**Background**

We pack small goods on contract at our customers' sites, and we build our own equipment. Rigid boxes, already filled and with their lids laid on, are now closed by hand. Some lids lift again a few seconds after one press. We need a compact in-line pack closing machine that takes these boxes, closes them and delivers them in a row. We will build 25 a year.

**Goals**

- Take boxes 90 long, 60 wide and 20 mm high, up to 100 g each, at 40 a minute or more.
- Hold at least 25 boxes in reserve, refilled by a standing operator.
- Press every lid with at least 40 N without marking it. None may leave open.
- Stop and warn when boxes run out, one goes missing or a lid lacks its printed mark.
- Boxes 45 to 90 mm wide will follow. The track must take them without a new frame.

**Constraints**

- At most 2.0 m long, 0.75 m deep (site doors) and 1.75 m high. At most 70 kg, for two people to move.
- Boxes leave within 10 mm of our benches' height of 900 mm.
- Dry indoor rooms, one eight-hour shift, 250 days a year.
- 230 V single phase, at most 500 W. Sites have air at 6 bar.
- Our standard 9-inch touch panel, 1.15 kg, VESA 75, must be fitted.
- An emergency stop within reach at each end. Where motion could trap a finger, leave 25 mm (ISO 13854) or guard the place.
- Build cost below 11,000 euros.
- The maker is a general machine builder with welding, machining, sheet metal and printing in house, and outside suppliers for castings, mouldings, springs, circuit boards and finishes.

## Design

**What a lid and a full stack ask for**

I aim for 50 N on each lid. Thirty boxes of 100 g weigh 29 N. One shift at 50 boxes a minute is 50 × 480 × 250 = 6 million strokes a year, so springs must run at low stress. Lids that lift again need a second press some seconds after the first.

**Carrying boxes to two presses**

| Layout | At the brief's limits | Result |
|---|---|---|
| Turning dial | Eight places at 150 mm need a 382 mm pitch circle, which fits the depth | Each box size needs a new dial, and boxes must be moved off it into line |
| Flat belt with stops | Fits | Each press needs its own stop, and boxes start by friction |
| Twin belts with lugs | 1,350 mm between shafts | Chosen: the lugs place every box |

The lugs are 150 mm apart, and one index is half a turn of the 30-tooth pulleys. The presses stand 597 mm apart, about four pitches, which gives a lid about 5 s to lift before the second press. Boxes stop within 8 mm of each pad's centre.

**One box at a time from the stack**

A tower feeds by weight. Its end walls are 94 mm apart, more than a box's diagonal of 92.2 mm, so a box tipped endways can't wedge. Sideways it still can: the sides are 62 mm apart, the diagonal is 63.2 mm. They must move to 64 mm before release. A pusher drives the lowest box under a gate set 26 mm open, too low for two. The box then drops 20 mm and lands 5 mm ahead of a pair of lugs. A plate on the pusher carries the stack until the rod returns.

The magazine's floor is 60 mm wide and covers the lugs from the pusher's yoke to the gate, 2 mm above them. A narrow rib between the belts would carry the boxes too, but would leave the lugs open, 12 mm below the stack. The tower's sides run closed down to the track, as a notch at their foot would let a finger reach the boxes while the pusher moves.

An electric slide would do this too. The sites have air, so a 16 mm cylinder serves the cost aim.

**Pressing through foam**

Air cylinders would be cheaper here, but a screw lets the panel set the depth for each box. An 8 mm foam pad squeezed by 2 mm turns that depth into about 50 N, an estimate to be tested, and spares the lid. A box 0.4 mm low would get only 40 N, so the depth must be set from the lowest box measured. A cross spacer stands under the bed at each press, screwed to both side walls; held at the rear only, it would bend at each stroke.

The screws have 10 mm lead and can run back, so springs hold the tools up without power. The middle tool weighs about 0.67 kg (6.6 N), and its spring, 134 mm long when free, gives 10 N at the top and 24 N at the bottom. With 10 mm less it would give only 7 N at the top, hardly more than the tool's weight. That spring's highest stress is 1.09 × 8 × 24 × 24.4 / (π × 1.6³) = about 400 MPa, still to be compared with the wire's fatigue limit. The end tool weighs about 3 N against 4 N at the top.

The middle arm reaches 118 mm behind its screw and 44 mm to one side. The two carriages, 46 mm apart, take 50 × 118 / 46 = 128 N each from the first and 48 N sideways from the second. In the end head the screw stands straight above the pad.

**What each axis needs and has**

| Axis | Needs | Has |
|---|---|---|
| Conveyor | About 2.5 kg at 4 m/s², plus 5 N friction: 15 N × 0.048 m = 0.7 N m | 4 N m rated; 2 N m motor through 3:1 |
| Pusher | (28 + 29) N × friction 0.6 = 34 N | 201 mm² × 0.3 MPa = 60 N |
| Middle press | 50 + 24 − 7 = 67 N | 80 N rated |
| End press | 50 + 9 − 3 = 56 N | 80 N rated |

At 50% screw efficiency, 0.5 N m gives 157 N, so I take 150 N as the stall load. The belts brake at 1.5 m/s², which needs friction of only 0.15 to keep boxes from running ahead.

An index takes 0.53 s, the pusher 2 × 110 / 400 = 0.55 s and the falling stack 0.06 s. Meanwhile the middle press needs 2 × 49 / 150 = 0.65 s from its top, which governs: 60 / (0.53 + 0.65) is about 50 boxes a minute. At 40 a minute, 0.32 s is left for its ramps and hold.

**A frame two people can move**

The two side walls cover about 0.24 m² each. In 8 mm aluminium they weigh 10 kg; in steel of that thickness, 30 kg, which breaks the mass limit. Thinner steel would leave too little edge for the dowel and screws on top. Eight millimetres also gives M6 screws 8 mm of thread.

Peak torque pulls the belts with 6 / 0.0477 = 126 N. With the same again as tension, each shaft carries about 250 N from them, or 126 N a bearing. The drive belt pulls equally hard, 37 mm outside the head shaft's rear bearing, and adds 250 × 163 / 126 = about 325 N there. The bearings align themselves, so the blocks need no dowels and the belts can be tracked by setting the two take-ups unlike.

Two plate legs stand on cross bars. They are only 12 mm thick along the machine, so a folded apron braces their front edges.

**Making 25 a year without tooling**

Castings and moulds can't repay themselves at this number. Nearly everything starts as plate, bar or sheet.

| Pieces | Material | Process and what it asks |
|---|---|---|
| Side walls, legs, tower, columns, saddle, arms | 6061-T6 | Laser, then drilled in a jig: flat outlines |
| Bearing blocks, motor seats, ram, clamps | 6061-T6 | Milled in few set-ups |
| Side guides, foot bars, hangers | 6061-T6 | Sawn from flat bar |
| Apron, covers, pan, tray | 5052-H32 | Laser and brake, 1.5 mm sheet |
| Finger shield, light brackets | 5052-H32 | Laser and brake, 2 and 3 mm sheet |
| Control box and lid | DC01 steel | Laser and brake, coated |
| Gate, guide tongues, shoe plate | 304 | Laser, tumbled |
| Shafts | 303 | Turned, flats milled, ground |
| Belt bed | HDPE | Routed; slotted screw holes let it grow |
| Magazine floor, pusher shoe, spring seat | Acetal | Milled or turned |
| Drive cover | PA12 | Printed; steel sleeves take the screw load |
| Field board | FR4 | Etched and populated |

Motors, belts, pulleys, rails, screws, bearings, cylinder, valves, sensors and the other electrical units are bought.

**Changing to another box**

The side guides slide from 40 to 100 mm apart. A knob lifts the middle press by up to 25 mm, and two knobs set the end press over 15 mm. The magazine, pusher and tool plates belong to one box size and are changed. The tower's sides must stand further apart than a box's diagonal, so for boxes under about 56 mm they must end above the 60 mm floor instead of passing beside it; that tower is still to be drawn.

**Power, air and cables**

Twenty-four cables enter the control box through one plate, by way of a tray behind the frame. Eight sensors watch stack, feed, track, lid mark and home positions. Either stop drops the motor supply and vents the cylinder; the panel stays on. The two power supplies give 350 + 100 W.

**Building and servicing it**

The rear wall takes spacers, legs and rear bearing blocks first, then shafts, bed, belts, magazine floor and drive. Pan, apron and front wall follow. The belts are then tensioned from outside, with a key through the tail cover. Magazine and presses are assembled on the bench and bolted on, then screen, air panel and control box.

**Check against the brief**

| Target | Verdict |
|---|---|
| 40 boxes a minute | About 50 worked out, without the presses' ramps and hold; to be tested |
| 25 in reserve | Met: 30, as (660 − 16) / 20 = 32 fit; filling at 1.56 m is to be tried with short operators |
| 40 N on each lid, none open or marked | 50 N estimated; to be tested |
| Stop and warn on faults | Sensors fitted; to be tested |
| Widths 45 to 90 mm | The guides open far enough, but boxes under 55 mm rest only on the 21 mm rib between the belts: to be tested; magazine, pusher and tool plates change |
| 2.0 × 0.75 × 1.75 m | Met: 1.79 × 0.66 × 1.56 m |
| 70 kg | Estimates run from 55 to 63 kg without the missing guards; to be weighed with them |
| Bench height 900 ± 10 mm | Met: 896 mm |
| 230 V, 500 W | 450 W out at 90% efficiency is 500 W in; no margin at full rating, to be measured |
| Site air at 6 bar | Met; the cylinder runs at 3 bar |
| Touch panel, VESA 75 | Fit met: four M4 screws, 75 mm apart; hold open, see below |
| Stop at each end | Met: 845 mm high in front, 0.32 and 0.12 m from the ends |
| Finger gaps | Missed: see below |
| Dry rooms, one shift, 250 days | Dry rooms met, as they ask for no seals; life to be tested, above all the end spring's hooks |
| 11,000 euros | Not costed; air pusher, stepper motors and no tooling serve it |

The middle press has a shield in front, and 26 mm stay open between its arm and the guides, but its pad can be reached from behind. The end press has no shield under its pad. From the gate on, the lugs run open on top. Between yoke and tower the pusher is open too, and its shoe comes back to within 8 mm of the cylinder's nut. All of these need guards before any machine goes to a site, and the guards will add mass and cost. Still to be worked out are a cover that lets boxes of every width through but no finger, how far its openings must lie from the pads, and how it opens for a jam with presses, belts and pusher at rest. The model still lacks these guards.

Two other weak spots stay open. The tower's sides must move apart, as worked out above. The screen's rods hold by friction, good for a push of about 30 N; they need flats or pins at their clamps.

design.py (build123d, millimetres) builds the pieces and their assembly, and ends with product, the parts list, where each made piece names the folder of its shop programs. Its other words: bodies: what moves as one, the first standing still; joins: how the copies of a body hold; joints: a tree, each at 0 in the pose drawn; stops: copies that meet at the end of a range; couples: gears, screws, belts and cables; springs: their two ends; cables: drawn only; order: each copy with the way it comes from, and how far; show: about six seconds of the product at work; carries: the load of its use; yearly: how many are made in a year; spec: the ratings, loads, sizes and flows of such a product; drives: what moves each axis; tools: tool points with their payload; unit: two parts of one bought reducer or screw. Part 1 of 5:

FILE: design.py
"""In-line pack closing machine: stack magazine with an air pusher, twin lugged belts, two stations that press the lids of filled packs home."""

import math
from collections import defaultdict
from functools import cache
from typing import NamedTuple

from build123d import *


# X runs with the packs from the left end of the frame, Y to the rear from the middle of the track, Z up from the deck.
# The pieces of a station are drawn about its datum: the point of the deck's centre line at that station's X.
RIGHT, LEFT, REAR, FRONT, UP, DOWN = (1, 0, 0), (-1, 0, 0), (0, 1, 0), (0, -1, 0), (0, 0, 1), (0, 0, -1)
ORIGIN, SIDES, CUT = (0, 0, 0), (-1, 1), Mode.SUBTRACT

# Frame
DECK = 900  # above the floor: a standing operator's line height, with both stop buttons at 845
LENGTH, PLATE, PLATE_H, DEEP_H = 1520, 8, 140, 210
INSIDE = 72  # half the width between the side plates
OUTSIDE = INSIDE + PLATE
DEEP_FROM, DEEP_TO, TAIL_R, HEAD_R = 1090, 1230, 70, 30
SEAMS, SEAM_GAP, SPLICE_PITCH, SPLICE_Z = (503, 1020), 0.6, 42, (-46, -92)
SPACER_X, SPACER_T, SPACER_Z, SPACER_LOW = (151, 404, 606, 912, 1122, 1374), 12, (-40, -91), -98
LEG_X, LEG_T, LEG_Z, LEG_TOP, LEG_LOW = (36, 1503), 12, (-100, -128, -170), -88, 45 - DECK
HORN_Y, LEG_WINDOW_W, LEG_WINDOWS = 52, 92, ((LEG_LOW + 32, -525), (-495, -190))
FOOT_Y, FOOT_BAR_W, FOOT_BAR_T = (-290, 330), 30, 20
APRON_Z = (-660, -134)
SHEET = 1.5
BUSH_X, BUSH_Z, BUSH_D, SLEEVE_D = (75, 760, 1240), -123, 20, 8.5  # cable ways
GUARD_Z, PAN_Z, PAN_Y, PAN_RIM = 6, -141, (-68, INSIDE - PLATE), 20  # guards above the tail pulleys and under the whole conveyor
RESET_AT, RESET_D = (1174, -68), 12

# Conveyor
TAIL_X, HEAD_X, AXLE_Z = 85, 1435, -55
TEETH, TOOTH_PITCH, TOOTH_H, PULLEY_R, PULLEY_W, HUB_W = 30, 10, 2.5, 46.83, 18, 12
FLANGE_D, FLANGE_T = 97, 1.5
BELT_Y, BELT_W, BELT_BACK = 19, 16, 2
LUG_PITCH, LUG_T, LUG_H = 150, 8, 10
LUGS_A_RUN = (HEAD_X - TAIL_X) // LUG_PITCH
BED_X, BED_HALF, BED_TOP, BED_T = (137, 1524), 68, -4, 15
BED_LOW = BED_TOP - BED_T
WELL_X, WELL_W = (1396, 1470, 1480, 1514), (23, 18)  # the lugs sink through the bed here, and stay 25 clear of the end of each well (ISO 13854)
BED_SINK, BED_GROOVE_Z = 7, AXLE_Z + PULLEY_R - TOOTH_H - 0.03
RAMP_L, RAMP_DROP = 10, 1.5  # a ramp leads the belt's teeth onto the floor of each groove
BLOCK_W, BLOCK_H, BLOCK_T, BLOCK_PITCH, TAKE_UP = 50, 72, 16, 52, 15
BLOCK_Y, END_FLOAT = INSIDE - BLOCK_T, 0.2
STAGGER, GUIDE_SLEEVE_D, TAKE_UP_PLAY, NOSE_L, NOSE_H = 16, 10, 0.15, 50, 14
DRAW_X, DRAW_Y, DRAW_T, DRAW_H = (14, 24), INSIDE - BLOCK_T / 2, 18, 36
SHAFT_D, COLLAR_D, JOURNAL_D, STUB_D, STUB_END, FLAT, FLAT_L = 20, 25, 15, 14, 119, 1, 12
# The main bearings align themselves by up to 1.5 degrees: each block is bolted to its own side plate, and the take-up blocks are set unlike to track the belts.
MAIN_BEARING, SLIDE_BEARING = (15, 35, 14), (6, 19, 6)  # 2202-2RS and 626-2RS: bore, outside, width
MOTOR_X, MOTOR_Z, MOTOR_PLATE_T, MOTOR_SLIDE = 1335, -162, 6, 10
NEMA23, NEMA17 = (57, 47.14, 38.1, 8), (42, 31, 22, 5)  # body, bolt square, pilot, shaft
MOTOR_EAR_T, MOTOR_EAR_HOLE, MOTOR_SHAFT_L, MOTOR_FLAT_L = 5, 5.2, 21, 15  # NEMA 23
DRIVE_Y, DRIVE_W, SMALL_TEETH, LARGE_TEETH, SMALL_R, LARGE_R = 93, 15, 20, 60, 15.35, 47.18  # HTD 5M
SMALL_HUB_Y, HOME_R = 83, 36
COVER_Y, COVER_WALL = (OUTSIDE + 0.5, 124), 2.5
COVER_SLEEVE, WASHER_M4 = (4.3, 6, 8), (4.3, 9, 0.8)  # bore, outside, length: the cover's screws tighten on steel sleeves, as nylon creeps

# Packs: they are filled, and their lids laid on, before they go into the magazine. The machine has no doser.
PACK_L, PACK_W, PACK_H, STACKED = 90, 60, 20, 7

# Side guides
GUIDE_X, GUIDE_T, GUIDE_H, GUIDE_GAP, GUIDE_GAPS = (335, 1556), 12, 16, 61, (40, 100)
BRACKET_X, BRACKET_W, BRACKET_TOP, BRACKET_LOW, BRACKET_REACH, CLAMP_Y = (354, 848, 1337), 20, 5, -93, 52, 115
TONGUE_W, TONGUE_T, LEAD_IN = 22, 4, (6, 2)
RELIEF_X, RELIEF_Z = (613, 756), 15  # leaves 25 under the middle tool's arm (ISO 13854)
GUIDE_LOW = BRACKET_TOP + TONGUE_T
GUIDE_RANGE = [(gap - GUIDE_GAP) / 2 for gap in GUIDE_GAPS]

# Magazine and pusher: change parts for one size of pack
TOWER_X, TOWER_W, TOWER_H, TOWER_T, TOWER_Y = 258, 112, 660, 6, 31
WINDOW_W, WINDOWS, TIE_Z = 46, ((108, 317), (367, 618)), (82, 343, 643)
WALL_X, WALL_T = 47, 8  # the walls stand further apart than a pack's diagonal, so that a tipped pack can't wedge
SOLE_T, UPRIGHT_W, UPRIGHT_T, UPRIGHT_H, UPRIGHT_X, DOWEL_AT = 12, 24, 12, 90, 12, (-38, INSIDE + PLATE / 2)
FLOOR_TOP, FLOOR_T, FLOOR_W, FLOOR_X = BED_TOP + PACK_H, 10, 60, (-108, 50)
ROOF_X, ROOF_W, ROOF_LIP = (-119, -60), 72, 4  # the floor's wider part, between the yoke and the tower
GATE_OPEN, GATE_OPENINGS, GATE_W, GATE_T, GATE_H, GATE_Z = 26, (2, 30), 30, 2, 92, (62, 100)
GATE_RANGE = [opening - GATE_OPEN for opening in GATE_OPENINGS]
PUSHER_X, PUSHER_Z, PUSHER_STROKE, YOKE_T, CYLINDER_L = 133, 25, 110, 10, 166
SHOE_BACK = 6  # drawn back, the shoe's nose lies this far behind the entry wall's face
SHOE_X, SHOE_W, SHOE_PLATE_W, PRONG_L, PRONG_W = (21, TOWER_X - WALL_X - SHOE_BACK - PUSHER_X), 36, 52, 40, 10
SHOE_PLATE_Z = (FLOOR_TOP + PACK_H - 5.5, FLOOR_TOP + PACK_H - 1.5)
STACK_EYE = (-39, 26)

# Middle station
MID_X, STATION_X, STATION_Z = 723, (-271, 112), (-137, -4)
STATION_Y = -OUTSIDE - PLATE
COLUMN_W, COLUMN_T, COLUMN_Y, COLUMN_TOP, CAP_T = 68, 10, -154, 224, 10
COLUMN_FOOT, CHEEK_X, CHEEK_T, CHEEK_Z = (-66, 80, -143, -80), (-60, 74), 12, (-100, -128)
SIGHT_Z, VENT_Z, CLAMP_Z, CLAMP_SLOT = (54, 190), (-34, -52, -70), (27, -112), 6.4
SADDLE_X, SADDLE_Z, SADDLE_T, SADDLE_RANGE = (-33, 34), (-122, 178), 12, [0, 25]  # the knob sets the saddle
SADDLE_Y, MID_LIFT, MID_LIFT_THREAD = COLUMN_Y + SADDLE_T, (-17, COLUMN_Y + 6.5), 18
SCREW_X, SCREW_Y, SCREW_D, SCREW_TOP, LEAD = -16, -118, 8, 105, 10
MOTOR_SEAT, THRUST_Z, RETAINER_T, SEAT_D, SEAT_T, SEAT_H = (-84, -76), (-26, -12), 3, 22, 2, 30
SPRING_Z = THRUST_Z[1] + RETAINER_T + SEAT_T
MID_RAIL_X, MID_RAIL_Z, MID_SLIDE_Z = 19, (-52, 98), (-20, 26)
ARM_Z, MID_TOOL_X, MID_TOOL_T, MID_RANGE, LINK_T = (46, 56), -60, 20, [-5, 45], 17
SHIELD_Y, SHIELD_T, SHIELD_Z = -100, 2, (26, 132)
MID_EYE_X, EXIT_EYE_X, EXIT_CELL_X, EYE_Y, EYE_T = -104, 1400, 12, -6, 3
PAD_L, PAD_W, PAD_T, PAD_PITCH, SQUEEZE = 50, 54, 8, 24, 2  # soft cellular rubber: squeezed by a quarter, it presses with 50 N
SLIDE_H, SLIDE_PITCH, RAIL_PITCH = 13, 20, 25
LONG_SLIDE, SHORT_SLIDE = (45.4, 20), (34.7, 15)  # MGN12H and MGN12C: length, and pitch of the holes along it
KNOB_D, KNOB_H, KNOB_T, KNOB_NECK, KNOB_BORE = 32, 18, 7, 14, 6
LIFT_ROD_L, LIFT_THREADS = 80, (19.5, 51)  # the threads at the knob's end and at the slide's
ANVIL_X = MID_X + MID_TOOL_X  # a cross spacer stands under the bed here, and another under the end tool

# End station
END_X, END_W, END_T, END_TOP, END_FOOT = 1114, 64, 10, 157, (-61, 43, -24, 4)
KEY_X, KEY_Z, KEY_FLANGE, BRIDGE_RANGE = (-10, 20), (69, 129), 3, [-5, 10]
SLIDER_Z, SLIDER_T, LIFT_X, END_CAP_T, BEAM_T, BEAM_LOW = (70, 125), 22, -18, 12, 10, 85
LIFT_Y = OUTSIDE - SLIDER_T / 2
TOOL_X, BACK_Y, BACK_T, BOOM_Z, HEAD_W = 1260, 36, 10, (106, 143), 48
HEAD_SEAT, HEAD_RAIL_Z, HEAD_SLIDE_Z, RAM_Z, RAM_X, END_RANGE = (97, 105), (41.5, 101.5), 74, (44, 78), (-22.5, 18), [-15, 10]
HEAD_SPRING = (28, 18.5, 56, 135)  # x, y, lower and upper anchor
MARK_X, MARK_Z, MARK_FACE, MARK_D, LENS_D, LENS_L = -40, (120, 132), 66, 18, 22, 38
LENS_BORE, LENS_THREAD, LENS_RELIEF_D, LENS_RELIEF_W = 14, 12, 18.4, 2

# Screen, light, stop buttons, air panel
SCREEN_X, SCREEN_Z, SCREEN_W, SCREEN_H, SCREEN_Y, VESA = 907, 383, 245, 151, (80, 120), 75
DISPLAY_W, DISPLAY_H = 203, 108
ROUND_PLUGS, FLAT_PLUGS, THIN_PLUGS, PLUG_Y = (-87, -66, -45), (-4, 16), (55, 86), 100
POST_X, POST_Y, POST_D, POST_Z, POST_CLAMP_Z, POST_WALL, SLIT = 956, 106, 20, (-88, 212), (-25, -75), 2, 3
ROD_D, CROSS_X, CROSS_Y, CROSS_Z, STEM_Y, STEM_Z = 12, (781, 1045), 126, 183, 142, (137, 420)
LOCK_L, LOCK_WALL, JAM_NUT_T = 16, 10, 3  # the screws that bear on post and rods, the wall that each is tapped in, and its jam nut
LIGHT_X, LIGHT_L, LIGHT_Y, LIGHT_Z, LIGHT_D, LIGHT_T = 248, 914, 170, 36, 26, 3
STOP_W, STOP_H, STOP_BASE, STOP_LID, MUSHROOM_D, STOP_WAY = 70, 72, 35, 12, 55, (-29, -14)
AIR_BRACKET, AIR_PANEL, AIR_T = (-54, 40, -216, -84), (-195, -25, -325, -107), 8
REGULATORS, VALVE_AT = ((-125, -178), (-100, -286)), (-180, -141)
DUMP_AT, DUMP_W, DUMP_H, DUMP_D = (-150, -232), 40, 60, 38  # behind the panel

# Control box and cable tray
BOX_X, BOX_L, BOX_Z, BOX_D = 700, 740, (-400, -160), 130
LID_T, LID_PLAY, LID_RIM, BOX_LIP = 1, 1.5, 13, 15
BOX_Y, DIN_Z, DIN_X, DIN_H = INSIDE + SHEET, -285, (-355, 75), 7.5
HANGER_X, HANGER_W, HANGER_Z = (440, 875), 30, (-385, -95)
DIN_UNITS = {"Terminals": (-325, 30, 50, 42), "Breaker": (-287, 36, 85, 68), "Motor supply": (-230, 63, 125, 113), "Control supply": (-172, 40, 125, 113),
             "Contactor": (-122, 45, 58, 57), "Safety relay": (-36, 22.5, 100, 110), "Controller": (22, 80, 90, 70)}  # x, width, height, depth
CONTACTOR_PITCH, DRIVER_X, DRIVER_D = 48, (242, 285, 328), 76
BOARD_X, BOARD_W, BOARD_H, BOARD_T, BOARD_R, BOARD_HOLES, STANDOFF = 147, 130, 90, 1.6, 3, (120, 80), 10
SENSOR_PLUGS = [(-49 + 14 * k, 11 + 17 * (k % 2)) for k in range(8)]
SUPPLY_PLUG, VALVE_PLUG, LIGHT_PLUG, RIBBON_PLUG = (-42, -34), (-8, -34), (16, -34), (42, -14)
INLET_AT, FAN_AT = (150, -205), (162, -285)
MAINS_EARTH_AT, EARTH_AT, LID_EARTH_AT, FRAME_EARTH_AT, TERMINAL_L, BARREL_Z = (-345, -184), (-340, -375), (-335, -240), (560, -80), 12, 2.2
TRAY_X, TRAY_W, TRAY_Z = (110, 1200), 112, -138
ENTRY_X, ENTRY_L, ENTRY_Y, LANE_Y, LANE_PITCH = 540, 120, (86, 192), 97, 6

# Coil springs: wire, outside diameter, active coils, free and fitted length
SPRINGS = {"lift": (1.6, 26, 14, 134, ARM_Z[0] - SPRING_Z), "head": (0.7, 6, 66, 56, HEAD_SPRING[3] - HEAD_SPRING[2] - 3)}

# ISO metric screws: pitch, clearance hole; head diameter, head height and key of each kind
PITCH = {3: 0.5, 4: 0.7, 5: 0.8, 6: 1, 8: 1.25, 10: 1.5}
CLEAR = {3: 3.4, 4: 4.5, 5: 5.5, 6: 6.6, 8: 9, 10: 11}
HEADS = {"Cap": {3: (5.5, 3, 2.5), 4: (7, 4, 3), 5: (8.5, 5, 4), 6: (10, 6, 5)},
         "Button": {3: (5.7, 1.65, 2), 4: (7.6, 2.2, 2.5), 5: (9.5, 2.75, 3), 6: (10.5, 3.3, 4)},
         "Sunk": {3: (6.72, 1.86, 2), 4: (8.96, 2.48, 2.5), 5: (11.2, 3.1, 3), 6: (13.44, 3.72, 4)},
         "Hex": {6: (10, 4, 10)}, "Set": {4: (4, 0, 2), 6: (6, 0, 3)}, "Thumb": {5: (20, 4, 0), 6: (24, 5, 0)}, "Star": {6: (30, 20, 0)}, "Wing": {6: (36, 30, 0)}}
STANDARD = {"Cap": "ISO4762", "Button": "ISO7380", "Sunk": "ISO10642", "Hex": "ISO4017", "Set": "ISO4026", "Thumb": "knurled thumb screw DIN 653", "Star": "star knob with stud", "Wing": "wing knob with stud"}

LOCK_WASHERS = {3: (3.2, 5.5, 0.45), 4: (4.3, 7, 0.5), 5: (5.3, 9, 0.6), 6: (6.4, 10, 1)}  # serrated, and smaller than a button head: bore, outside, thickness


class Screws(NamedTuple):
    """A pattern of like screws: the points under their heads and the way their shanks point."""
    kind: str
    d: int
    length: float
    way: tuple
    points: list
    black: bool = False

    def along(self, *xs):
        """The pattern at each of these stations."""
        return self._replace(points=[(x + dx, y, z) for dx in xs for x, y, z in self.points])

    def on(self, side):
        """A pattern of the front side (-1), as it is there or on the rear side (1)."""
        return self._replace(way=(self.way[0], -side * self.way[1], self.way[2]), points=[(x, -side * y, z) for x, y, z in self.points])

    def lifted(self, by):
        """The pattern with washers of this thickness under its heads."""
        return self._replace(points=[tuple(v - w * by for v, w in zip(p, self.way)) for p in self.points])

    def only(self, x0, x1):
        return self._replace(points=[p for p in self.points if x0 < p[0] < x1])


def grid(xs, ys, zs):
    """All points with these coordinates; each is a number or several."""
    xs, ys, zs = (v if isinstance(v, (tuple, list)) else (v,) for v in (xs, ys, zs))
    return [(x, y, z) for x in xs for y in ys for z in zs]


def pair(pitch, middle=0):
    return middle - pitch / 2, middle + pitch / 2


def rail_holes(start, end):
    """The heights of the holes in a profile rail, which lie alike from both of its ends."""
    spaces = int(end - start - 10) // RAIL_PITCH
    return [(start + end) / 2 + RAIL_PITCH * (k - spaces / 2) for k in range(spaces + 1)]


def stop_pins(x, y, way, middles, slide, travel):
    """Beside a rail, the studs of two pins of 8 that the lowest and the highest carriage meet 0.5 beyond each end of their travel."""
    return Screws("Set", 4, 8, way, [(x + 10.5, y, middle + end + s * (slide[0] / 2 + 4.5)) for s, middle, end in zip(SIDES, middles, travel)])


def on_drive_line(s):
    """The point s from the motor shaft toward the head shaft."""
    f = s / math.hypot(HEAD_X - MOTOR_X, AXLE_Z - MOTOR_Z)
    return MOTOR_X + f * (HEAD_X - MOTOR_X), MOTOR_Z + f * (AXLE_Z - MOTOR_Z)


# Screws of the frame and conveyor. Set screws, the rod end and all screws on moving pieces go in with thread locker.
SPACER_SCREWS = Screws("Sunk", 6, 20, REAR, grid(0, -OUTSIDE, SPACER_Z))
SPLICE_SCREWS = Screws("Sunk", 6, 16, REAR, grid(pair(SPLICE_PITCH), -OUTSIDE, SPLICE_Z))
LEG_SCREWS = Screws("Sunk", 6, 20, REAR, grid(0, -OUTSIDE, LEG_Z[:2]))
HEAD_LEG_SCREWS = Screws("Sunk", 6, 20, REAR, grid(0, -OUTSIDE, LEG_Z[::2]))  # under the head cover
HEAD_COVER_SCREWS = Screws("Button", 6, 10, REAR, grid(0, -OUTSIDE - SHEET, (-40, -74, -128, -187)))
FOOT_BAR_SCREWS = Screws("Cap", 6, 35, UP, grid(0, pair(100), LEG_LOW - FOOT_BAR_T))
APRON_SCREWS = [Screws("Button", 5, 10, (s, 0, 0), grid(-s * (LEG_T / 2 + SHEET), -56, (-195, -345, -495, -645))) for s in SIDES]
TAIL_COVER_SCREWS = Screws("Button", 5, 10, RIGHT, grid(-LEG_T / 2 - SHEET, pair(60), -156))
TAIL_GUARD_SCREWS = Screws("Button", 4, 16, DOWN, [(105, -INSIDE - PLATE / 2, GUARD_Z + SHEET)])
PAN_SCREWS = [Screws("Button", 5, 10, (s, 0, 0), grid(-s * (LEG_T / 2 + SHEET), pair(30), -156)) for s in SIDES]
PAN_RIM_SCREW = Screws("Button", 5, 10, REAR, [(0, PAN_Y[1] - SHEET, PAN_Z - 12)])
BED_SCREWS = Screws("Button", 5, 20, DOWN, grid(0, pair(90), BED_TOP - BED_SINK))
BED_SPACERS = [SPACER_X[k] for k in (0, 2, 3, 5)]
BLOCK_BOLTS = Screws("Hex", 6, 25, FRONT, grid(0, -BLOCK_Y + 1.6, pair(BLOCK_PITCH, AXLE_Z)))
DRAW_SCREW = Screws("Cap", 6, 35, RIGHT, [(DRAW_X[0], -DRAW_Y, AXLE_Z)])
DRAW_BLOCK_SCREWS = Screws("Cap", 4, 25, FRONT, grid(sum(DRAW_X) / 2, DRAW_T - INSIDE, pair(22, AXLE_Z)))
HUB_SCREWS = Screws("Set", 6, 10, DOWN, grid(0, pair(2 * BELT_Y + PULLEY_W + HUB_W), AXLE_Z + SHAFT_D / 2 - FLAT + 10))
LARGE_HUB_SCREW = Screws("Set", 6, 10, DOWN, [(HEAD_X, STUB_END - 5, AXLE_Z + STUB_D / 2 - FLAT + 10)])
SMALL_HUB_SCREW = Screws("Set", 4, 6, DOWN, [(MOTOR_X, SMALL_HUB_Y + 5, MOTOR_Z + NEMA23[3] / 2 - 0.5 + 6)])
MOTOR_SCREWS = Screws("Cap", 5, 12, REAR, grid(pair(NEMA23[1]), OUTSIDE - MOTOR_EAR_T, pair(NEMA23[1], MOTOR_Z)))
MOTOR_PLATE_SCREWS = Screws("Button", 5, 16, FRONT, grid(pair(92), OUTSIDE + MOTOR_PLATE_T, pair(18, MOTOR_Z - 17)))
DRIVE_COVER_SCREWS = Screws("Cap", 4, 16, FRONT, [(x, OUTSIDE + COVER_SLEEVE[2], z) for x, z in map(on_drive_line, (66, 86))])
BRACKET_SCREWS = Screws("Button", 5, 20, REAR, grid(0, -OUTSIDE - 12, (-58, -84)))
GUIDE_SCREWS = Screws("Sunk", 4, 20, DOWN, grid(pair(12), -(GUIDE_GAP + GUIDE_T) / 2, GUIDE_LOW + GUIDE_H))
GUIDE_CLAMP = Screws("Thumb", 6, 12, DOWN, [(0, -CLAMP_Y, GUIDE_LOW)])

# Screws of the magazine and pusher
UPRIGHT_SCREWS = Screws("Button", 5, 20, REAR, grid(0, -OUTSIDE - UPRIGHT_T, (-48, -76)))
HOLD_DOWN = Screws("Button", 5, 25, DOWN, [(0, -OUTSIDE - UPRIGHT_T / 2, SOLE_T)])
UPRIGHTS = (PUSHER_X, TOWER_X + UPRIGHT_X)
SOLE_SCREWS = Screws("Sunk", 4, 16, FRONT, grid(pair(78), -TOWER_Y, SOLE_T / 2))
TIE_SCREWS = Screws("Button", 4, 16, REAR, grid(pair(2 * WALL_X + WALL_T), -TOWER_Y - TOWER_T, TIE_Z))
FLOOR_SCREWS = Screws("Sunk", 5, 45, DOWN, grid(pair(66, -3), 0, FLOOR_TOP))
GATE_SCREWS = Screws("Thumb", 5, 8, LEFT, grid(WALL_X + WALL_T + GATE_T, 0, GATE_Z))
ROD_END = Screws("Set", 6, 13, RIGHT, [(SHOE_X[0], 0, PUSHER_Z)])
SHOE_SCREWS = Screws("Sunk", 3, 12, DOWN, grid(54, pair(20), SHOE_PLATE_Z[1]))
GATE_SWITCH_AT = (WALL_X + WALL_T, 22, 48)
GATE_CLIP_AT = (34, TOWER_Y + TOWER_T, 72)

# Screws of the middle station
STATION_BOLTS = Screws("Button", 6, 16, REAR, grid((*pair(SPLICE_PITCH, SEAMS[0] - MID_X), -159), STATION_Y, SPLICE_Z) + grid(98, STATION_Y, (-20, -60))
                       + [(x, STATION_Y, z) for x, z in ((-259, -13), (-241, -117), (-159, -70))])
CHEEK_SCREWS = Screws("Sunk", 5, 20, FRONT, grid(0, -OUTSIDE, CHEEK_Z))
COLUMN_SCREWS = Screws("Button", 5, 20, REAR, grid(0, COLUMN_Y - COLUMN_T, CHEEK_Z))
CAP_SCREWS = Screws("Sunk", 4, 20, REAR, grid(pair(52), COLUMN_Y - COLUMN_T, COLUMN_TOP - CAP_T / 2), True)
SADDLE_CLAMPS = Screws("Button", 6, 20, REAR, grid(0, COLUMN_Y - COLUMN_T - 1.6, CLAMP_Z))
SEAT_SCREWS, THRUST_SCREWS = (Screws("Sunk", 4, 20, REAR, grid(pair(18, SCREW_X), COLUMN_Y, sum(zs) / 2)) for zs in (MOTOR_SEAT, THRUST_Z))
MID_RAIL_SCREWS = Screws("Sunk", 4, 16, REAR, grid(MID_RAIL_X, COLUMN_Y, rail_holes(*MID_RAIL_Z)))
MID_MOTOR_SCREWS = Screws("Cap", 3, 12, DOWN, grid(pair(NEMA17[1], SCREW_X), pair(NEMA17[1], SCREW_Y), MOTOR_SEAT[1]))
RETAINER_SCREWS = Screws("Sunk", 3, 12, DOWN, grid(pair(25, SCREW_X), SCREW_Y, THRUST_Z[1] + RETAINER_T))
CARRIAGE_SCREWS = Screws("Cap", 3, 20, FRONT, grid(pair(SLIDE_PITCH, MID_RAIL_X), SADDLE_Y + SLIDE_H + LINK_T, [h for z in MID_SLIDE_Z for h in pair(LONG_SLIDE[1], z)]))
ARM_SCREWS = Screws("Cap", 4, 20, DOWN, grid(pair(10, MID_RAIL_X), SADDLE_Y + SLIDE_H + LINK_T / 2, ARM_Z[1]))
MID_NUT_SCREWS = Screws("Cap", 3, 14, DOWN, grid(SCREW_X, pair(16, SCREW_Y), ARM_Z[1]))
MID_TOOL_SCREWS = Screws("Sunk", 4, 30, UP, grid(pair(PAD_PITCH, MID_TOOL_X), 0, ARM_Z[0] - MID_TOOL_T))
SHIELD_SCREWS = Screws("Button", 4, 10, RIGHT, grid(-COLUMN_W / 2 - SHIELD_T, COLUMN_Y - COLUMN_T / 2, (38, 120)), True)
MID_KNOB_SCREW = Screws("Set", 4, 4, REAR, [(MID_LIFT[0], MID_LIFT[1] - KNOB_NECK / 2, COLUMN_TOP + 7.6)])
MID_EYE_SCREWS = Screws("Button", 4, 10, REAR, grid(MID_EYE_X, STATION_Y - EYE_T, (-11, -23)))
MID_STOPS = stop_pins(MID_RAIL_X, SADDLE_Y, FRONT, MID_SLIDE_Z, LONG_SLIDE, MID_RANGE)
MID_SWITCH_AT = (-26, SADDLE_Y, ARM_Z[1] + MID_RANGE[1] + 2)  # the arm passes 1 in front of its upper end
MID_CELL_AT = (MID_EYE_X, EYE_Y, 32)  # it looks down on the packs

# Screws of the end station
END_FOOT_SCREWS = Screws("Button", 6, 20, REAR, grid((-36, 34), -OUTSIDE - END_T, -13))
END_CAP_SCREWS = Screws("Button", 4, 20, REAR, grid((-6, 22), -OUTSIDE - END_T, END_TOP - END_CAP_T / 2), True)
KEY_SCREWS = Screws("Button", 5, 20, REAR, [(x, -OUTSIDE - END_T - KEY_FLANGE, z) for x, z in ((12, 118), (-1, 80))])
BEAM_SCREWS = Screws("Cap", 5, 20, LEFT, grid(END_W / 2 + BEAM_T, -LIFT_Y, (92, 106)))
BOOM_SCREWS = Screws("Cap", 5, 20, RIGHT, grid(END_W / 2, BACK_Y + BACK_T / 2, (114, 135)))
END_KNOB_SCREW = Screws("Set", 4, 4, REAR, [(LIFT_X, -LIFT_Y - KNOB_NECK / 2, END_TOP + 7.6)])
HEAD_RAIL_SCREWS = Screws("Sunk", 4, 16, FRONT, grid(0, BACK_Y + BACK_T, rail_holes(*HEAD_RAIL_Z)), True)
HEAD_SEAT_SCREWS = Screws("Sunk", 4, 16, FRONT, grid(pair(39), BACK_Y + BACK_T, sum(HEAD_SEAT) / 2), True)
MARK_SCREWS = Screws("Sunk", 4, 16, FRONT, grid(pair(14, MARK_X), BACK_Y + BACK_T, sum(MARK_Z) / 2), True)
END_MOTOR_SCREWS = Screws("Sunk", 3, 12, UP, grid(pair(NEMA17[1]), pair(NEMA17[1]), HEAD_SEAT[0]))
RAM_SCREWS = [Screws("Cap", 3, length, REAR, grid(pair(SLIDE_PITCH), BACK_Y - SLIDE_H - length + 3, z)) for length, z in zip((40, 12), pair(SHORT_SLIDE[1], HEAD_SLIDE_Z))]
END_NUT_SCREWS = Screws("Sunk", 3, 40, UP, grid(0, pair(16), RAM_Z[0]))
END_TOOL_SCREWS = Screws("Sunk", 4, 16, UP, grid(pair(PAD_PITCH), 0, RAM_Z[0] - 8), True)
HEAD_HOOD_SCREWS = [Screws("Button", 3, 8, (-s, 0, 0), grid(s * (HEAD_W / 2 + SHEET), pair(10), sum(HEAD_SEAT) / 2)) for s in SIDES]
END_STOPS = stop_pins(0, BACK_Y, REAR, [HEAD_SLIDE_Z] * 2, SHORT_SLIDE, END_RANGE)
END_SWITCH_AT = (RAM_X[0] + 4, BACK_Y - SLIDE_H + 1, 89)  # the ram's web rises past its face
EXIT_KNOB = Screws("Star", 6, 12, REAR, [(-35, -OUTSIDE - EYE_T, -8)])
EXIT_CELL_SCREWS = Screws("Cap", 3, 14, FRONT, grid(pair(25.4, EXIT_CELL_X), EYE_Y + 11, 50))


def take_up_bolts(side):
    """They are staggered, so that the block can't turn on them. The rear block is the front one turned over."""
    return BLOCK_BOLTS._replace(points=[(x, y, z) for x, (_, y, z) in zip(pair(side * STAGGER), BLOCK_BOLTS.points)]).on(side)


def key_screws(side):
    """The rear key is the front one turned over."""
    s = KEY_SCREWS.on(side)
    return s._replace(points=[(x, y, sum(KEY_Z) - z if side > 0 else z) for x, y, z in s.points])


def switch_screws(at, way, up=1):
    """The two screws of a flat switch whose sensing end is at this point of a face that they enter along way. Its cable leaves upward (1) or downward (-1)."""
    return Screws("Sunk", 3, 12, way, [(at[0] - 6 * way[0], at[1] - 6 * way[1], at[2] + up * h) for h in (10, 22)])


GATE_SWITCH_SCREWS, MID_SWITCH_SCREWS, MID_CELL_SCREWS = switch_screws(GATE_SWITCH_AT, LEFT), switch_screws(MID_SWITCH_AT, FRONT, -1), switch_screws(MID_CELL_AT, FRONT)

# Screws of the screen, light, stop boxes, air panel and control box
POST_CLAMP_SCREWS = Screws("Cap", 6, 20, FRONT, grid(pair(56), OUTSIDE + 13, 0))
PINCH_SCREW = Screws("Cap", 5, 25, RIGHT, [(-12, POST_Y + 20, 0)])
POST_LOCKS = [Screws("Cap", 6, LOCK_L, LEFT, [(POST_D / 2 + LOCK_L, POST_Y, CROSS_Z)]), Screws("Cap", 6, LOCK_L, FRONT, [(0, CROSS_Y + ROD_D / 2 + LOCK_L, CROSS_Z)])]
CROSS_LOCKS = [Screws("Cap", 6, LOCK_L, REAR, [(0, CROSS_Y - ROD_D / 2 - LOCK_L, CROSS_Z)]), Screws("Cap", 6, LOCK_L, FRONT, [(0, STEM_Y + ROD_D / 2 + LOCK_L, CROSS_Z)])]
SCREEN_LOCK = Screws("Cap", 6, LOCK_L, FRONT, [(0, STEM_Y + ROD_D / 2 + LOCK_L, SCREEN_Z)])
VESA_SCREWS = Screws("Button", 4, 12, FRONT, grid(pair(VESA), SCREEN_Y[1] + 6, pair(VESA, SCREEN_Z)))
SCREEN_BLOCK_SCREWS = Screws("Sunk", 4, 16, REAR, grid(pair(26), SCREEN_Y[1], SCREEN_Z))
LIGHT_BRACKETS = (LIGHT_X, LIGHT_X + LIGHT_L + LIGHT_T)
LIGHT_FOOT_SCREWS = Screws("Button", 5, 12, FRONT, grid(-22, OUTSIDE + LIGHT_T, (-43, -67)))
LIGHT_SCREWS = [Screws("Button", 5, 12, (-s, 0, 0), [(x, LIGHT_Y, LIGHT_Z)]) for s, x in zip(SIDES, (LIGHT_X - LIGHT_T, LIGHT_BRACKETS[1]))]
STOP_BASE_SCREWS = Screws("Button", 4, 10, REAR, [(-22, -OUTSIDE - 2.5, AXLE_Z + 12), (22, -OUTSIDE - 2.5, AXLE_Z - 12)])
STOP_LID_SCREWS = Screws("Button", 4, 20, REAR, grid(pair(STOP_W - 16), -OUTSIDE - STOP_BASE - STOP_LID, pair(STOP_H - 16, AXLE_Z)))
AIR_BRACKET_SCREWS = Screws("Button", 6, 16, REAR, grid(18, STATION_Y, (-102, -128)), True)
AIR_PANEL_SCREWS = Screws("Button", 6, 16, REAR, grid((-38, 20), STATION_Y, (-153, -198)))
REGULATOR_SCREWS = Screws("Button", 4, 16, FRONT, grid(pair(30), -OUTSIDE + AIR_T, 0))
VALVE_SCREWS = Screws("Cap", 3, 30, REAR, [(VALVE_AT[0] + s * 8, -OUTSIDE - 26, VALVE_AT[1] + s * 17) for s in SIDES])
DUMP_SCREWS = Screws("Cap", 4, 45, FRONT, [(DUMP_AT[0] + s * 14, AIR_T - OUTSIDE + DUMP_D, DUMP_AT[1] + s * 24) for s in SIDES])
FRAME_EARTH_SCREW = Screws("Button", 4, 8, FRONT, [(FRAME_EARTH_AT[0], OUTSIDE + 1, FRAME_EARTH_AT[1])])
HANGER_SCREWS = Screws("Sunk", 6, 16, FRONT, grid(0, OUTSIDE, (-106, -128)))
BOX_SCREWS = Screws("Button", 5, 10, FRONT, grid(0, BOX_Y, (-185, -375)))
TRAY_SCREWS = Screws("Button", 5, 10, FRONT, grid((180, 650, 1150), OUTSIDE + SHEET, -110))
DIN_SCREWS = Screws("Button", 3, 6, FRONT, grid((-347, -230, -100, 68), BOX_Y + 1, DIN_Z))
DRIVER_SCREWS = Screws("Button", 3, 6, FRONT, grid(0, BOX_Y + 3, pair(112, DIN_Z)))
BOARD_SCREWS = Screws("Button", 3, 6, FRONT, grid(pair(BOARD_HOLES[0], BOARD_X), INSIDE + STANDOFF + BOARD_T, pair(BOARD_HOLES[1], DIN_Z)))
INLET_SCREWS = Screws("Button", 3, 6, RIGHT, grid(-BOX_L / 2 - 3, pair(40, INLET_AT[0]), INLET_AT[1]))
FAN_SCREWS = Screws("Button", 3, 8, LEFT, grid(BOX_L / 2, pair(50, FAN_AT[0] - 8), pair(50, FAN_AT[1])))
ENTRY_SCREWS = Screws("Button", 3, 8, DOWN, grid(pair(ENTRY_L - 10, ENTRY_X - BOX_X), (ENTRY_Y[0] + 10, ENTRY_Y[1] - 14), BOX_Z[1] + 5))
LID_SCREWS = Screws("Button", 3, 6, FRONT, grid((-330, 0, 330), INSIDE + BOX_D + LID_T, (BOX_Z[0] + 9, BOX_Z[1] - 9)))
CLINCHED = [(DIN_SCREWS, 1), (DRIVER_SCREWS.along(*DRIVER_X), 3), (INLET_SCREWS, 3), (ENTRY_SCREWS, 5), (LID_SCREWS, LID_T)]  # screws into clinch nuts, and how thick the pieces are that they hold


# ---------------------------------------------------------------- features, for use inside BuildPart

BASE = (Align.CENTER, Align.CENTER, Align.MIN)


def across(axis, at):
    """The sketch plane square to an axis. Its coordinates are y, z for X; x, z for Y; x, y for Z."""
    return {"X": Plane.YZ.offset(at), "Y": Plane.XZ.offset(-at), "Z": Plane.XY.offset(at)}[axis]


def pull(sketch, axis, a, b, mode=Mode.ADD):
    extrude(sketch.sketch, b - a, dir={"X": RIGHT, "Y": REAR, "Z": UP}[axis], mode=mode)


def prism(axis, a, b, corners, mode=Mode.ADD):
    """An outline extruded from a to b. A corner is (u, v) or (u, v, radius)."""
    with BuildSketch(across(axis, a)) as outline:
        Polygon(*[c[:2] for c in corners], align=None)
        for c in corners:
            if len(c) > 2 and c[2]:
                fillet(outline.vertices().sort_by_distance((*c[:2], 0))[0], c[2])
    pull(outline, axis, a, b, mode)


def rect(u0, u1, v0, v1, r=0):
    return [(u0, v0, r), (u1, v0, r), (u1, v1, r), (u0, v1, r)]


def mirrored(half):
    """An outline from its right half."""
    return [*half, *[(-c[0], *c[1:]) for c in reversed(half)]]


def block(xs, ys, zs, mode=Mode.ADD):
    prism("Z", *zs, rect(*sorted(xs), *sorted(ys)), mode)


def rod(at, way, d, length, mode=Mode.ADD):
    with Locations(Plane(at, z_dir=way)):
        Cylinder(d / 2, length, align=BASE, mode=mode)


def hexagon(at, way, flats, length, mode=Mode.ADD):
    with BuildSketch(Plane(at, z_dir=way)) as outline:
        RegularPolygon(flats / 2, 6, major_radius=False)
    extrude(outline.sketch, length, mode=mode)


def slot(axis, a, b, start, end, width):
    with BuildSketch(across(axis, a)) as outline:
        SlotCenterPoint(((start[0] + end[0]) / 2, (start[1] + end[1]) / 2), end, width)
    pull(outline, axis, a, b, CUT)


def lathe(at, way, profile, mode=Mode.ADD):
    """A profile of (radius, height) revolved about the line through at along way."""
    out = Plane(at, z_dir=way).x_dir
    with BuildSketch(Plane(at, x_dir=out, z_dir=out.cross(Vector(way)))) as outline:
        Polygon(*profile, align=None)
    revolve(outline.sketch, Axis(at, way), mode=mode)


def fold(axis, a, b, path, t=SHEET):
    """Sheet from a to b, bent along a centre line. The inside radius is one thickness, or a corner's third number."""
    points, faces = [Vector(*p[:2]) for p in path], ([], [])
    for k, p in enumerate(points):
        ways = [(points[j + 1] - points[j]).normalized() for j in (k - 1, k) if 0 <= j < len(points) - 1]
        left = [Vector(-w.Y, w.X) for w in ways]
        mitre, turn = (left[0] + left[-1]) / (1 + left[0].dot(left[-1])), ways[0].cross(ways[-1]).Z
        inner = path[k][2] if len(path[k]) > 2 else t
        for face, s in zip(faces, SIDES):
            corner = p + mitre * (s * t / 2)
            face.append((corner.X, corner.Y, 0 if len(ways) == 1 else inner + t * (s * turn < 0)))
    prism(axis, a, b, faces[0] + faces[1][::-1])


def bore(at, way, d, length):
    """A reamed or bored hole right through, with a lead-in."""
    lathe(at, way, [(0, 0), (d / 2 + 0.5, 0), (d / 2, 0.5), (d / 2, length), (0, length)], CUT)


def clearance(*patterns):
    for s in patterns:
        for p in s.points:
            rod(p, s.way, CLEAR[s.d], s.length, CUT)
            if s.kind == "Sunk":
                r = HEADS["Sunk"][s.d][0] / 2
                lathe(p, s.way, [(0, 0), (r, 0), (0, r)], CUT)


def tapped(*patterns, blind=False, spare=2):
    """Threads that run out through the piece, or end two pitches past the screws with the tap drill three pitches deeper."""
    for s in patterns:
        for p in s.points:
            start = Vector(p) - Vector(s.way) * spare
            rod(start, s.way, s.d, spare + s.length + (2 * PITCH[s.d] if blind else 6), CUT)
            if blind:
                rod(p, s.way, round(s.d - PITCH[s.d], 1), s.length + 5 * PITCH[s.d], CUT)


def threads(*patterns, start=0):
    """The tapped holes of a bought unit, for its entry in the product."""
    return [thread(False, s.d, PITCH[s.d], Vector(p) + Vector(s.way) * start, Vector(p) + Vector(s.way) * (s.length + 2 * PITCH[s.d])) for s in patterns for p in s.points]


def thread(male, d, pitch, start, end):
    return {"male": male, "d": d, "pitch": pitch, "from": [round(v, 2) for v in start], "to": [round(v, 2) for v in end]}


# ---------------------------------------------------------------- standard parts

@cache
def make_screw(kind, d, length):
    head, high, key = HEADS[kind][d]
    with BuildPart() as screw:
        rod(ORIGIN, DOWN, d, length)
        if kind == "Cap":
            lathe(ORIGIN, UP, [(0, 0), (head / 2, 0), (head / 2, 0.9 * high), (0.45 * head, high), (0, high)])
        elif kind == "Button":
            with BuildSketch(Plane.XZ):
                with BuildLine():
                    Polyline((0.2 * head, high), (0, high), (0, 0), (head / 2, 0), (head / 2, 0.15 * high))
                    RadiusArc((0.2 * head, high), (head / 2, 0.15 * high), 0.6 * head)
                make_face()
            revolve(axis=Axis.Z)
        elif kind == "Sunk":
            lathe(ORIGIN, DOWN, [(0, 0), (head / 2, 0), (d / 2, high), (0, high)])
        elif kind == "Hex":
            hexagon(ORIGIN, UP, key, high)
        elif kind == "Thumb":
            lathe(ORIGIN, UP, [(0, 0), (head / 2 - 0.5, 0), (head / 2, 0.5), (head / 2, high - 0.5), (head / 2 - 0.5, high), (0, high)])
        elif kind == "Star":
            rod(ORIGIN, UP, 12, high / 2)
            with BuildSketch(Plane.XY.offset(high / 2)):
                Circle(head / 2)
                with PolarLocations(head / 2 + 2, 6):
                    Circle(4.5, mode=CUT)
            extrude(amount=high / 2)
        elif kind == "Wing":
            lathe(ORIGIN, UP, [(0, 0), (6, 0), (7.5, 12), (7.5, high - 2), (5.5, high), (0, high)])
            prism("Y", *pair(6), mirrored([(5, 10), (head / 2, 14, 3), (head / 2, high - 6, 4), (5, high - 2)]))
        if key and kind != "Hex":
            hexagon((0, 0, high * (kind != "Sunk")), DOWN, key, 0.4 * d, CUT)
    return screw.part


@cache
def make_nut(d, flats, high):
    r = flats / math.sqrt(3)
    with BuildPart() as nut:
        hexagon(ORIGIN, UP, flats, high)
        lathe(ORIGIN, UP, [(d / 2, 0), (flats / 2, 0), (r + 0.1, 0.05 * flats), (r + 0.1, high - 0.05 * flats), (flats / 2, high), (d / 2, high)], Mode.INTERSECT)
    return nut.part


@cache
def make_lock_nut(d, flats, high, over_all):
    with BuildPart() as nut:
        add(make_nut(d, flats, high))
        lathe(ORIGIN, UP, [(d / 2, high), (0.47 * flats, high), (0.4 * flats, over_all), (d / 2, over_all)])
    return nut.part


def make_clinch_nut():
    with BuildPart() as nut:
        lathe(ORIGIN, UP, [(1.5, -0.9), (2.1, -0.9), (2.1, 0), (3.15, 0), (3.15, 1.5), (1.5, 1.5)])
    return nut.part


def make_stop_pin():
    with BuildPart() as pin:
        lathe(ORIGIN, UP, [(0, -8), (2, -8), (2, 0), (4, 0), (4, 7.5), (3.5, 8), (0, 8)])
        hexagon((0, 0, 8), DOWN, 3, 3, CUT)
    return pin.part


def make_cable_clip():
    """It sticks on y = 0, and the cable runs along z."""
    with BuildPart() as clip:
        prism("Z", *pair(10), mirrored([(5, 0), (5, 1), (3, 1), (3, 6, 1.5)]))
        rod((0, 3, -5), UP, 3.7, 10, CUT)
        block(pair(2), (3, 6), pair(10), CUT)
    return clip.part


def make_ring_terminal():
    """It lies on z = 0, and its barrel points along x."""
    with BuildPart() as terminal:
        lathe(ORIGIN, UP, rect(2.15, 4, 0, 1))
        block((3, TERMINAL_L), pair(3), (0, 1))
        rod((6, 0, BARREL_Z), RIGHT, 4, TERMINAL_L - 6)
    return terminal.part


@cache
def make_ring(bore, outside, high):
    """A washer, a spacer, an inner bearing ring or a coil spring at its fitted length."""
    with BuildPart() as ring:
        lathe(ORIGIN, UP, rect(bore / 2, outside / 2, 0, high))
    return ring.part


@cache
def make_pin(d, length):
    with BuildPart() as pin:
        rod(ORIGIN, UP, d, length)
        chamfer(pin.edges().filter_by(GeomType.CIRCLE), min(0.1 * d, 0.5))
    return pin.part


def make_inner_ring(bore, outside, width):
    return make_ring(bore, bore + 0.32 * (outside - bore), width)


def make_outer_ring(bore, outside, width):
    seal, land = bore / 2 + 0.16 * (outside - bore) + 0.05, outside / 2 - 0.12 * (outside - bore)
    with BuildPart() as ring:
        lathe(ORIGIN, UP, [(seal, 0.3), (land, 0.3), (land, 0), (outside / 2, 0), (outside / 2, width), (land, width), (land, width - 0.3), (seal, width - 0.3)])
    return ring.part


def coil(name):
    wire, outer, _, _, fitted = SPRINGS[name]
    return make_ring(outer - 2 * wire, outer, fitted)


def make_lift_spring():
    return coil("lift")


def make_head_spring():  # close-wound, with about 2 N of initial tension; a hook at each end hangs on an anchor post; drawn as a plain tube
    return coil("head")


# ---------------------------------------------------------------- frame

def side_plate(side, section):
    """One of the three sections of the front (-1) or rear (1) side plate, drawn from its own left end."""
    x0, x1 = (0, *SEAMS, LENGTH)[section:section + 2]
    long, gap, faces = x1 - x0, SEAM_GAP / 2, sorted((side * INSIDE, side * OUTSIDE))
    outline = [[(0, -PLATE_H, 3), (long - gap, -PLATE_H), (long - gap, 0), (0, 0, TAIL_R)], rect(gap, long - gap, -PLATE_H, 0),
               [(gap, -PLATE_H), (DEEP_FROM - x0, -PLATE_H, 30), (DEEP_TO - x0, -DEEP_H, 30), (long, -DEEP_H, 3), (long, 0, HEAD_R), (gap, 0)]][section]
    plain = [SPACER_SCREWS.along(*SPACER_X, ANVIL_X, TOOL_X), SPLICE_SCREWS.along(*SEAMS[side < 0:]), LEG_SCREWS.along(LEG_X[0]), HEAD_LEG_SCREWS.along(LEG_X[1])]
    threaded = [DRAW_BLOCK_SCREWS, BLOCK_BOLTS.along(HEAD_X), UPRIGHT_SCREWS.along(*UPRIGHTS), BRACKET_SCREWS.along(*BRACKET_X), END_FOOT_SCREWS.along(END_X), HEAD_COVER_SCREWS.along(LEG_X[1])]
    plain, threaded = [s.on(side) for s in plain], [s.on(side) for s in threaded] + [take_up_bolts(side).along(TAIL_X)]
    if side < 0:
        threaded += [STATION_BOLTS.along(MID_X), STOP_BASE_SCREWS.along(TAIL_X, HEAD_X), AIR_BRACKET_SCREWS, EXIT_KNOB.along(EXIT_EYE_X)]
        ways = [(BUSH_X[1], BUSH_Z, BUSH_D), (*RESET_AT, RESET_D + 0.2), *[(x + STOP_WAY[0], AXLE_Z + STOP_WAY[1], SLEEVE_D) for x in (TAIL_X, HEAD_X)]]
    else:
        plain += [HANGER_SCREWS.along(*HANGER_X)]
        threaded += [MOTOR_PLATE_SCREWS.along(MOTOR_X), DRIVE_COVER_SCREWS, LIGHT_FOOT_SCREWS.along(*LIGHT_BRACKETS), TRAY_SCREWS, FRAME_EARTH_SCREW,
                     POST_CLAMP_SCREWS._replace(points=[(x + POST_X, y, z) for x, y, _ in POST_CLAMP_SCREWS.points for z in POST_CLAMP_Z])]
        ways = [*[(x, BUSH_Z, BUSH_D) for x in BUSH_X], (HEAD_X, AXLE_Z, 22), (HEAD_X + HOME_R, AXLE_Z, 8)]
    with BuildPart() as plate:
        prism("Y", *faces, outline)
        clearance(*[s.only(x0, x1).along(-x0) for s in plain])
        tapped(*[s.only(x0, x1).along(-x0) for s in threaded])
        for x, z, d in ways:
            if x0 < x < x1:
                rod((x - x0, faces[0], z), REAR, d, PLATE, CUT)
        if section == 0:
            tapped(TAIL_GUARD_SCREWS.on(side), blind=True)
        if section == 0 and side < 0:
            lathe((TOWER_X + DOWEL_AT[0], -DOWEL_AT[1], 0), DOWN, [(0, 0), (2, 0), (2, 10), (0, 11.2)], CUT)
        if section == 2 and side > 0:  # the conveyor motor passes through this window
            prism("Y", *faces, rect(*pair(NEMA23[0] + MOTOR_SLIDE + 3, MOTOR_X - x0), *pair(NEMA23[0] + 3, MOTOR_Z), 3), CUT)
    return plate.part


def make_front_tail_plate():
    return side_plate(-1, 0)


def make_front_middle_plate():
    return side_plate(-1, 1)


def make_front_drive_plate():
    return side_plate(-1, 2)


def make_rear_tail_plate():
    return side_plate(1, 0)


def make_rear_middle_plate():
    return side_plate(1, 1)


def make_rear_drive_plate():
    return side_plate(1, 2)


def make_cable_bush():
    """Its barb lies behind the plate, at z = 0."""
    r = BUSH_D / 2
    with BuildPart() as bush:
        lathe(ORIGIN, UP, [(r - 1.5, -3), (r - 0.6, -3), (r + 0.5, -0.4), (r + 0.5, 0), (r - 0.1, 0), (r - 0.1, PLATE), (r + 2, PLATE), (r + 2, PLATE + 2), (r - 1.5, PLATE + 2)])
    return bush.part


def make_splice_plate():
    with BuildPart() as splice:
        prism("Y", -INSIDE, -INSIDE + PLATE, rect(*pair(SPLICE_PITCH + 30), SPLICE_Z[1] - 14, SPLICE_Z[0] + 14, 4))
        tapped(SPLICE_SCREWS)
    return splice.part


def make_cross_spacer():
    with BuildPart() as spacer:
        prism("X", *pair(SPACER_T), rect(-INSIDE, INSIDE, SPACER_LOW, BED_LOW))
        prism("X", *pair(SPACER_T), rect(-36, 36, SPACER_LOW + 15, BED_LOW - 15, 8), CUT)
        tapped(SPACER_SCREWS, SPACER_SCREWS.on(1), BED_SCREWS, blind=True)
    return spacer.part


def make_leg():  # its horns stand 25 beside the lugs
    with BuildPart() as leg:
        prism("X", *pair(LEG_T), mirrored([(INSIDE, LEG_LOW), (INSIDE, LEG_TOP), (HORN_Y, LEG_TOP, 3), (HORN_Y, -138, 6)]))
        for low, high in LEG_WINDOWS:
            prism("X", *pair(LEG_T), rect(*pair(LEG_WINDOW_W), low, high, 15), CUT)
        horn, low = LEG_SCREWS._replace(length=30), LEG_SCREWS._replace(points=grid(0, -OUTSIDE, LEG_Z[2]))
        tapped(low, low.on(1), FOOT_BAR_SCREWS, blind=True)
        tapped(horn, horn.on(1), APRON_SCREWS[0], TAIL_COVER_SCREWS, PAN_SCREWS[0])
    return leg.part


def make_foot_bar():
    with BuildPart() as bar:
        block(pair(FOOT_BAR_W), (FOOT_Y[0] - 20, FOOT_Y[1] + 20), (LEG_LOW - FOOT_BAR_T, LEG_LOW))
        clearance(FOOT_BAR_SCREWS)
        for y in FOOT_Y:
            rod((0, y, LEG_LOW), DOWN, 10, FOOT_BAR_T, CUT)
    return bar.part


def make_levelling_foot():
    with BuildPart() as foot:
        lathe(ORIGIN, UP, [(0, 0), (20, 0), (20, 5), (8, 11), (5, 11), (5, 52), (0, 52)])
    return foot.part

def make_apron():
    """Drawn from the left leg."""
    x0, x1, y = LEG_T / 2 + SHEET / 2, LEG_X[1] - LEG_X[0] - LEG_T / 2 - SHEET / 2, -INSIDE + 0.5 + SHEET / 2
    with BuildPart() as apron:
        fold("Z", *APRON_Z, [(x0, y + 25), (x0, y), (x1, y), (x1, y + 25)])
        fold("X", x0 + 10, x1 - 10, [(y, APRON_Z[0] + 10), (y, APRON_Z[0] - 4), (y + 20, APRON_Z[0] - 4)])
        clearance(APRON_SCREWS[0], APRON_SCREWS[1].along(LEG_X[1] - LEG_X[0]))
    return apron.part


def make_tail_cover():
    """Follows the round corner of the side plates, and covers the tail pulleys and the rising lugs up to the cylinder's yoke. Drawn from the left leg."""
    r, sweep, top, screws = TAIL_R - 2.5, math.radians(50), GUARD_Z + SHEET / 2, TAIL_GUARD_SCREWS.along(-LEG_X[0])
    x, leg = 2.5 - SHEET / 2 - LEG_X[0], -LEG_T / 2 - SHEET / 2
    rise = (r + SHEET / 2) * math.tan(sweep / 2)
    knee = (x, -TAIL_R + rise, r)
    with BuildPart() as cover:
        fold("Y", -INSIDE + 1, INSIDE - 1, [(leg, -166), (leg, -138), (x, -138), knee, (x + (top - knee[1]) * math.tan(sweep), top), (PUSHER_X - YOKE_T / 2 - 2 - LEG_X[0], top)])
        prism("Z", GUARD_Z, GUARD_Z + SHEET, rect(*pair(16, screws.points[0][0]), -OUTSIDE - 2, OUTSIDE + 2, 3))
        clearance(TAIL_COVER_SCREWS, screws, screws.on(1))
        for y in pair(2 * DRAW_Y):  # a key reaches the draw screws through these
            rod((-LEG_X[0], y, AXLE_Z), RIGHT, 7, DRAW_X[0], CUT)
    return cover.part


def make_belly_pan():
    """Shuts the frame from below, from leg to leg. Drawn from the left leg"""
    span, z, rim = LEG_X[1] - LEG_X[0], pair(2 * PAN_RIM, PAN_Z), PAN_RIM_SCREW.along(*[x - LEG_X[0] for x in HANGER_X])
    x0, x1, y0, y1 = LEG_T / 2 + SHEET / 2, span - LEG_T / 2 - SHEET / 2, PAN_Y[0] + SHEET / 2, PAN_Y[1] - SHEET / 2
    with BuildPart() as guard:
        fold("X", LEG_T / 2 + 6, span - LEG_T / 2 - 6, [(y0, z[0]), (y0, PAN_Z), (y1, PAN_Z), (y1, z[0])])
        fold("Y", -24, 24, [(x0, -166), (x0, PAN_Z), (x1, PAN_Z), (x1, -166)])
        prism("Z", *z, rect(*pair(NEMA23[0] + MOTOR_SLIDE + 6, MOTOR_X - LEG_X[0]), -24, OUTSIDE, 4), CUT)  # for the conveyor motor
        prism("Z", *z, rect(*pair(18, BUSH_X[2] - LEG_X[0]), 10, 46, 6), CUT)  # for its two leads
        clearance(PAN_SCREWS[0], PAN_SCREWS[1].along(span), rim)
        for x, _, height in rim.points:  # a driver reaches those screws through the front rim
            rod((x, PAN_Y[0], height), REAR, 9, SHEET, CUT)
    return guard.part


def make_head_cover():
    """Shuts the drive end, and carries the end of the bed. Drawn from the right leg."""
    x, y = LENGTH - LEG_X[1] + 1.5 * SHEET, OUTSIDE + SHEET / 2
    with BuildPart() as cover:
        fold("Z", -DEEP_H - 2, -HEAD_R, [(-11, -y), (x, -y), (x, y), (-11, y)])
        prism("X", *pair(SHEET, x), mirrored([(INSIDE - 1, -HEAD_R), (INSIDE - 1, BED_LOW, 3)]))
        clearance(HEAD_COVER_SCREWS, HEAD_COVER_SCREWS.on(1))
    return cover.part


# ---------------------------------------------------------------- conveyor

BED_GROOVES = [pair(BELT_W + 1, y) for y in pair(2 * BELT_Y)]


def make_belt_bed():
    """The packs slide on its top, which is the anvil of both presses; the belts run sunk in two grooves. Its end is the table from which the packs leave. Drawn from the first spacer."""
    x0, x1 = (x - SPACER_X[0] for x in BED_X)
    well = [(x - SPACER_X[0], WELL_W[k // 2] / 2, 3) for k, x in enumerate(WELL_X)]
    with BuildPart() as bed:
        block((x0, x1), pair(2 * BED_HALF), (BED_LOW, BED_TOP))
        for ys in BED_GROOVES:
            block((x0, x1), ys, (BED_GROOVE_Z, BED_TOP), CUT)
            prism("Y", *ys, [(x0, BED_GROOVE_Z - RAMP_DROP), (x0 + RAMP_L, BED_GROOVE_Z), (x0, BED_GROOVE_Z)], CUT)
        for y in pair(2 * BELT_Y):
            prism("Z", BED_LOW, BED_TOP, [(x, y + s * half, r) for s in SIDES for x, half, r in well[::s]], CUT)
        for x, y, z in BED_SCREWS.along(*[x - SPACER_X[0] for x in BED_SPACERS]).points:  # slots let the plastic grow
            slot("Z", BED_LOW, BED_TOP, (x - 2, y), (x + 2, y), CLEAR[5])
            slot("Z", z, BED_TOP, (x - 2, y), (x + 2, y), 11)
        clearance(FLOOR_SCREWS.along(TOWER_X - SPACER_X[0]))
    return bed.part


def main_bearing_seat():
    r, deep = MAIN_BEARING[1] / 2, MAIN_BEARING[2] + END_FLOAT
    lathe((0, -BLOCK_Y, AXLE_Z), FRONT, [(0, 0), (r + 0.4, 0), (r, 0.4), (r, deep), (15, deep), (15, BLOCK_T), (0, BLOCK_T)], CUT)


def make_bearing_block():
    with BuildPart() as housing:
        prism("Y", -INSIDE, -BLOCK_Y, rect(*pair(BLOCK_W), *pair(BLOCK_H, AXLE_Z), 4))
        main_bearing_seat()
        clearance(BLOCK_BOLTS)
    return housing.part


def make_take_up_block():
    """It slides on two sleeves that are bolted to the side plate, and the draw screw in its nose sets it. Below the nose it keeps clear of the stop button's lead."""
    half, (low, top), (under, over) = BLOCK_W / 2, pair(BLOCK_H, AXLE_Z), pair(NOSE_H, AXLE_Z)
    faces = (TAKE_UP_PLAY - INSIDE, -BLOCK_Y)
    with BuildPart() as housing:
        prism("Y", *faces, [(half, low, 4), (half, top, 4), (-half, top, 4), (-half, over, 6.5), (-NOSE_L, over, 2), (-NOSE_L, under, 2), (7 - half, under, 6.5), (7 - half, low, 4)])
        main_bearing_seat()
        for x, _, z in take_up_bolts(-1).points:
            slot("Y", *faces, (x - TAKE_UP / 2, z), (x + TAKE_UP / 2, z), GUIDE_SLEEVE_D + 0.1)
        tapped(DRAW_SCREW.along(TAKE_UP / 2 - TAIL_X), blind=True)
    return housing.part


def make_draw_block():
    """The draw screw turns in it, between its head and a nut that is locked on as a collar."""
    with BuildPart() as anchor:
        block(DRAW_X, (-INSIDE, DRAW_T - INSIDE), pair(DRAW_H, AXLE_Z))
        clearance(DRAW_SCREW, DRAW_BLOCK_SCREWS)
    return anchor.part


def shaft_steps(driven):
    """(diameter, from, to) along the shaft, front to rear."""
    collar, end = BELT_Y - PULLEY_W / 2 - FLANGE_T, BLOCK_Y + MAIN_BEARING[2] + 1
    steps = [(JOURNAL_D + 0.01, -end, -BLOCK_Y), (SHAFT_D - 0.03, -BLOCK_Y, -collar), (COLLAR_D, -collar, collar), (SHAFT_D - 0.03, collar, BLOCK_Y), (JOURNAL_D + 0.01, BLOCK_Y, end)]
    return steps + [(STUB_D - 0.03, end, STUB_END)] * driven
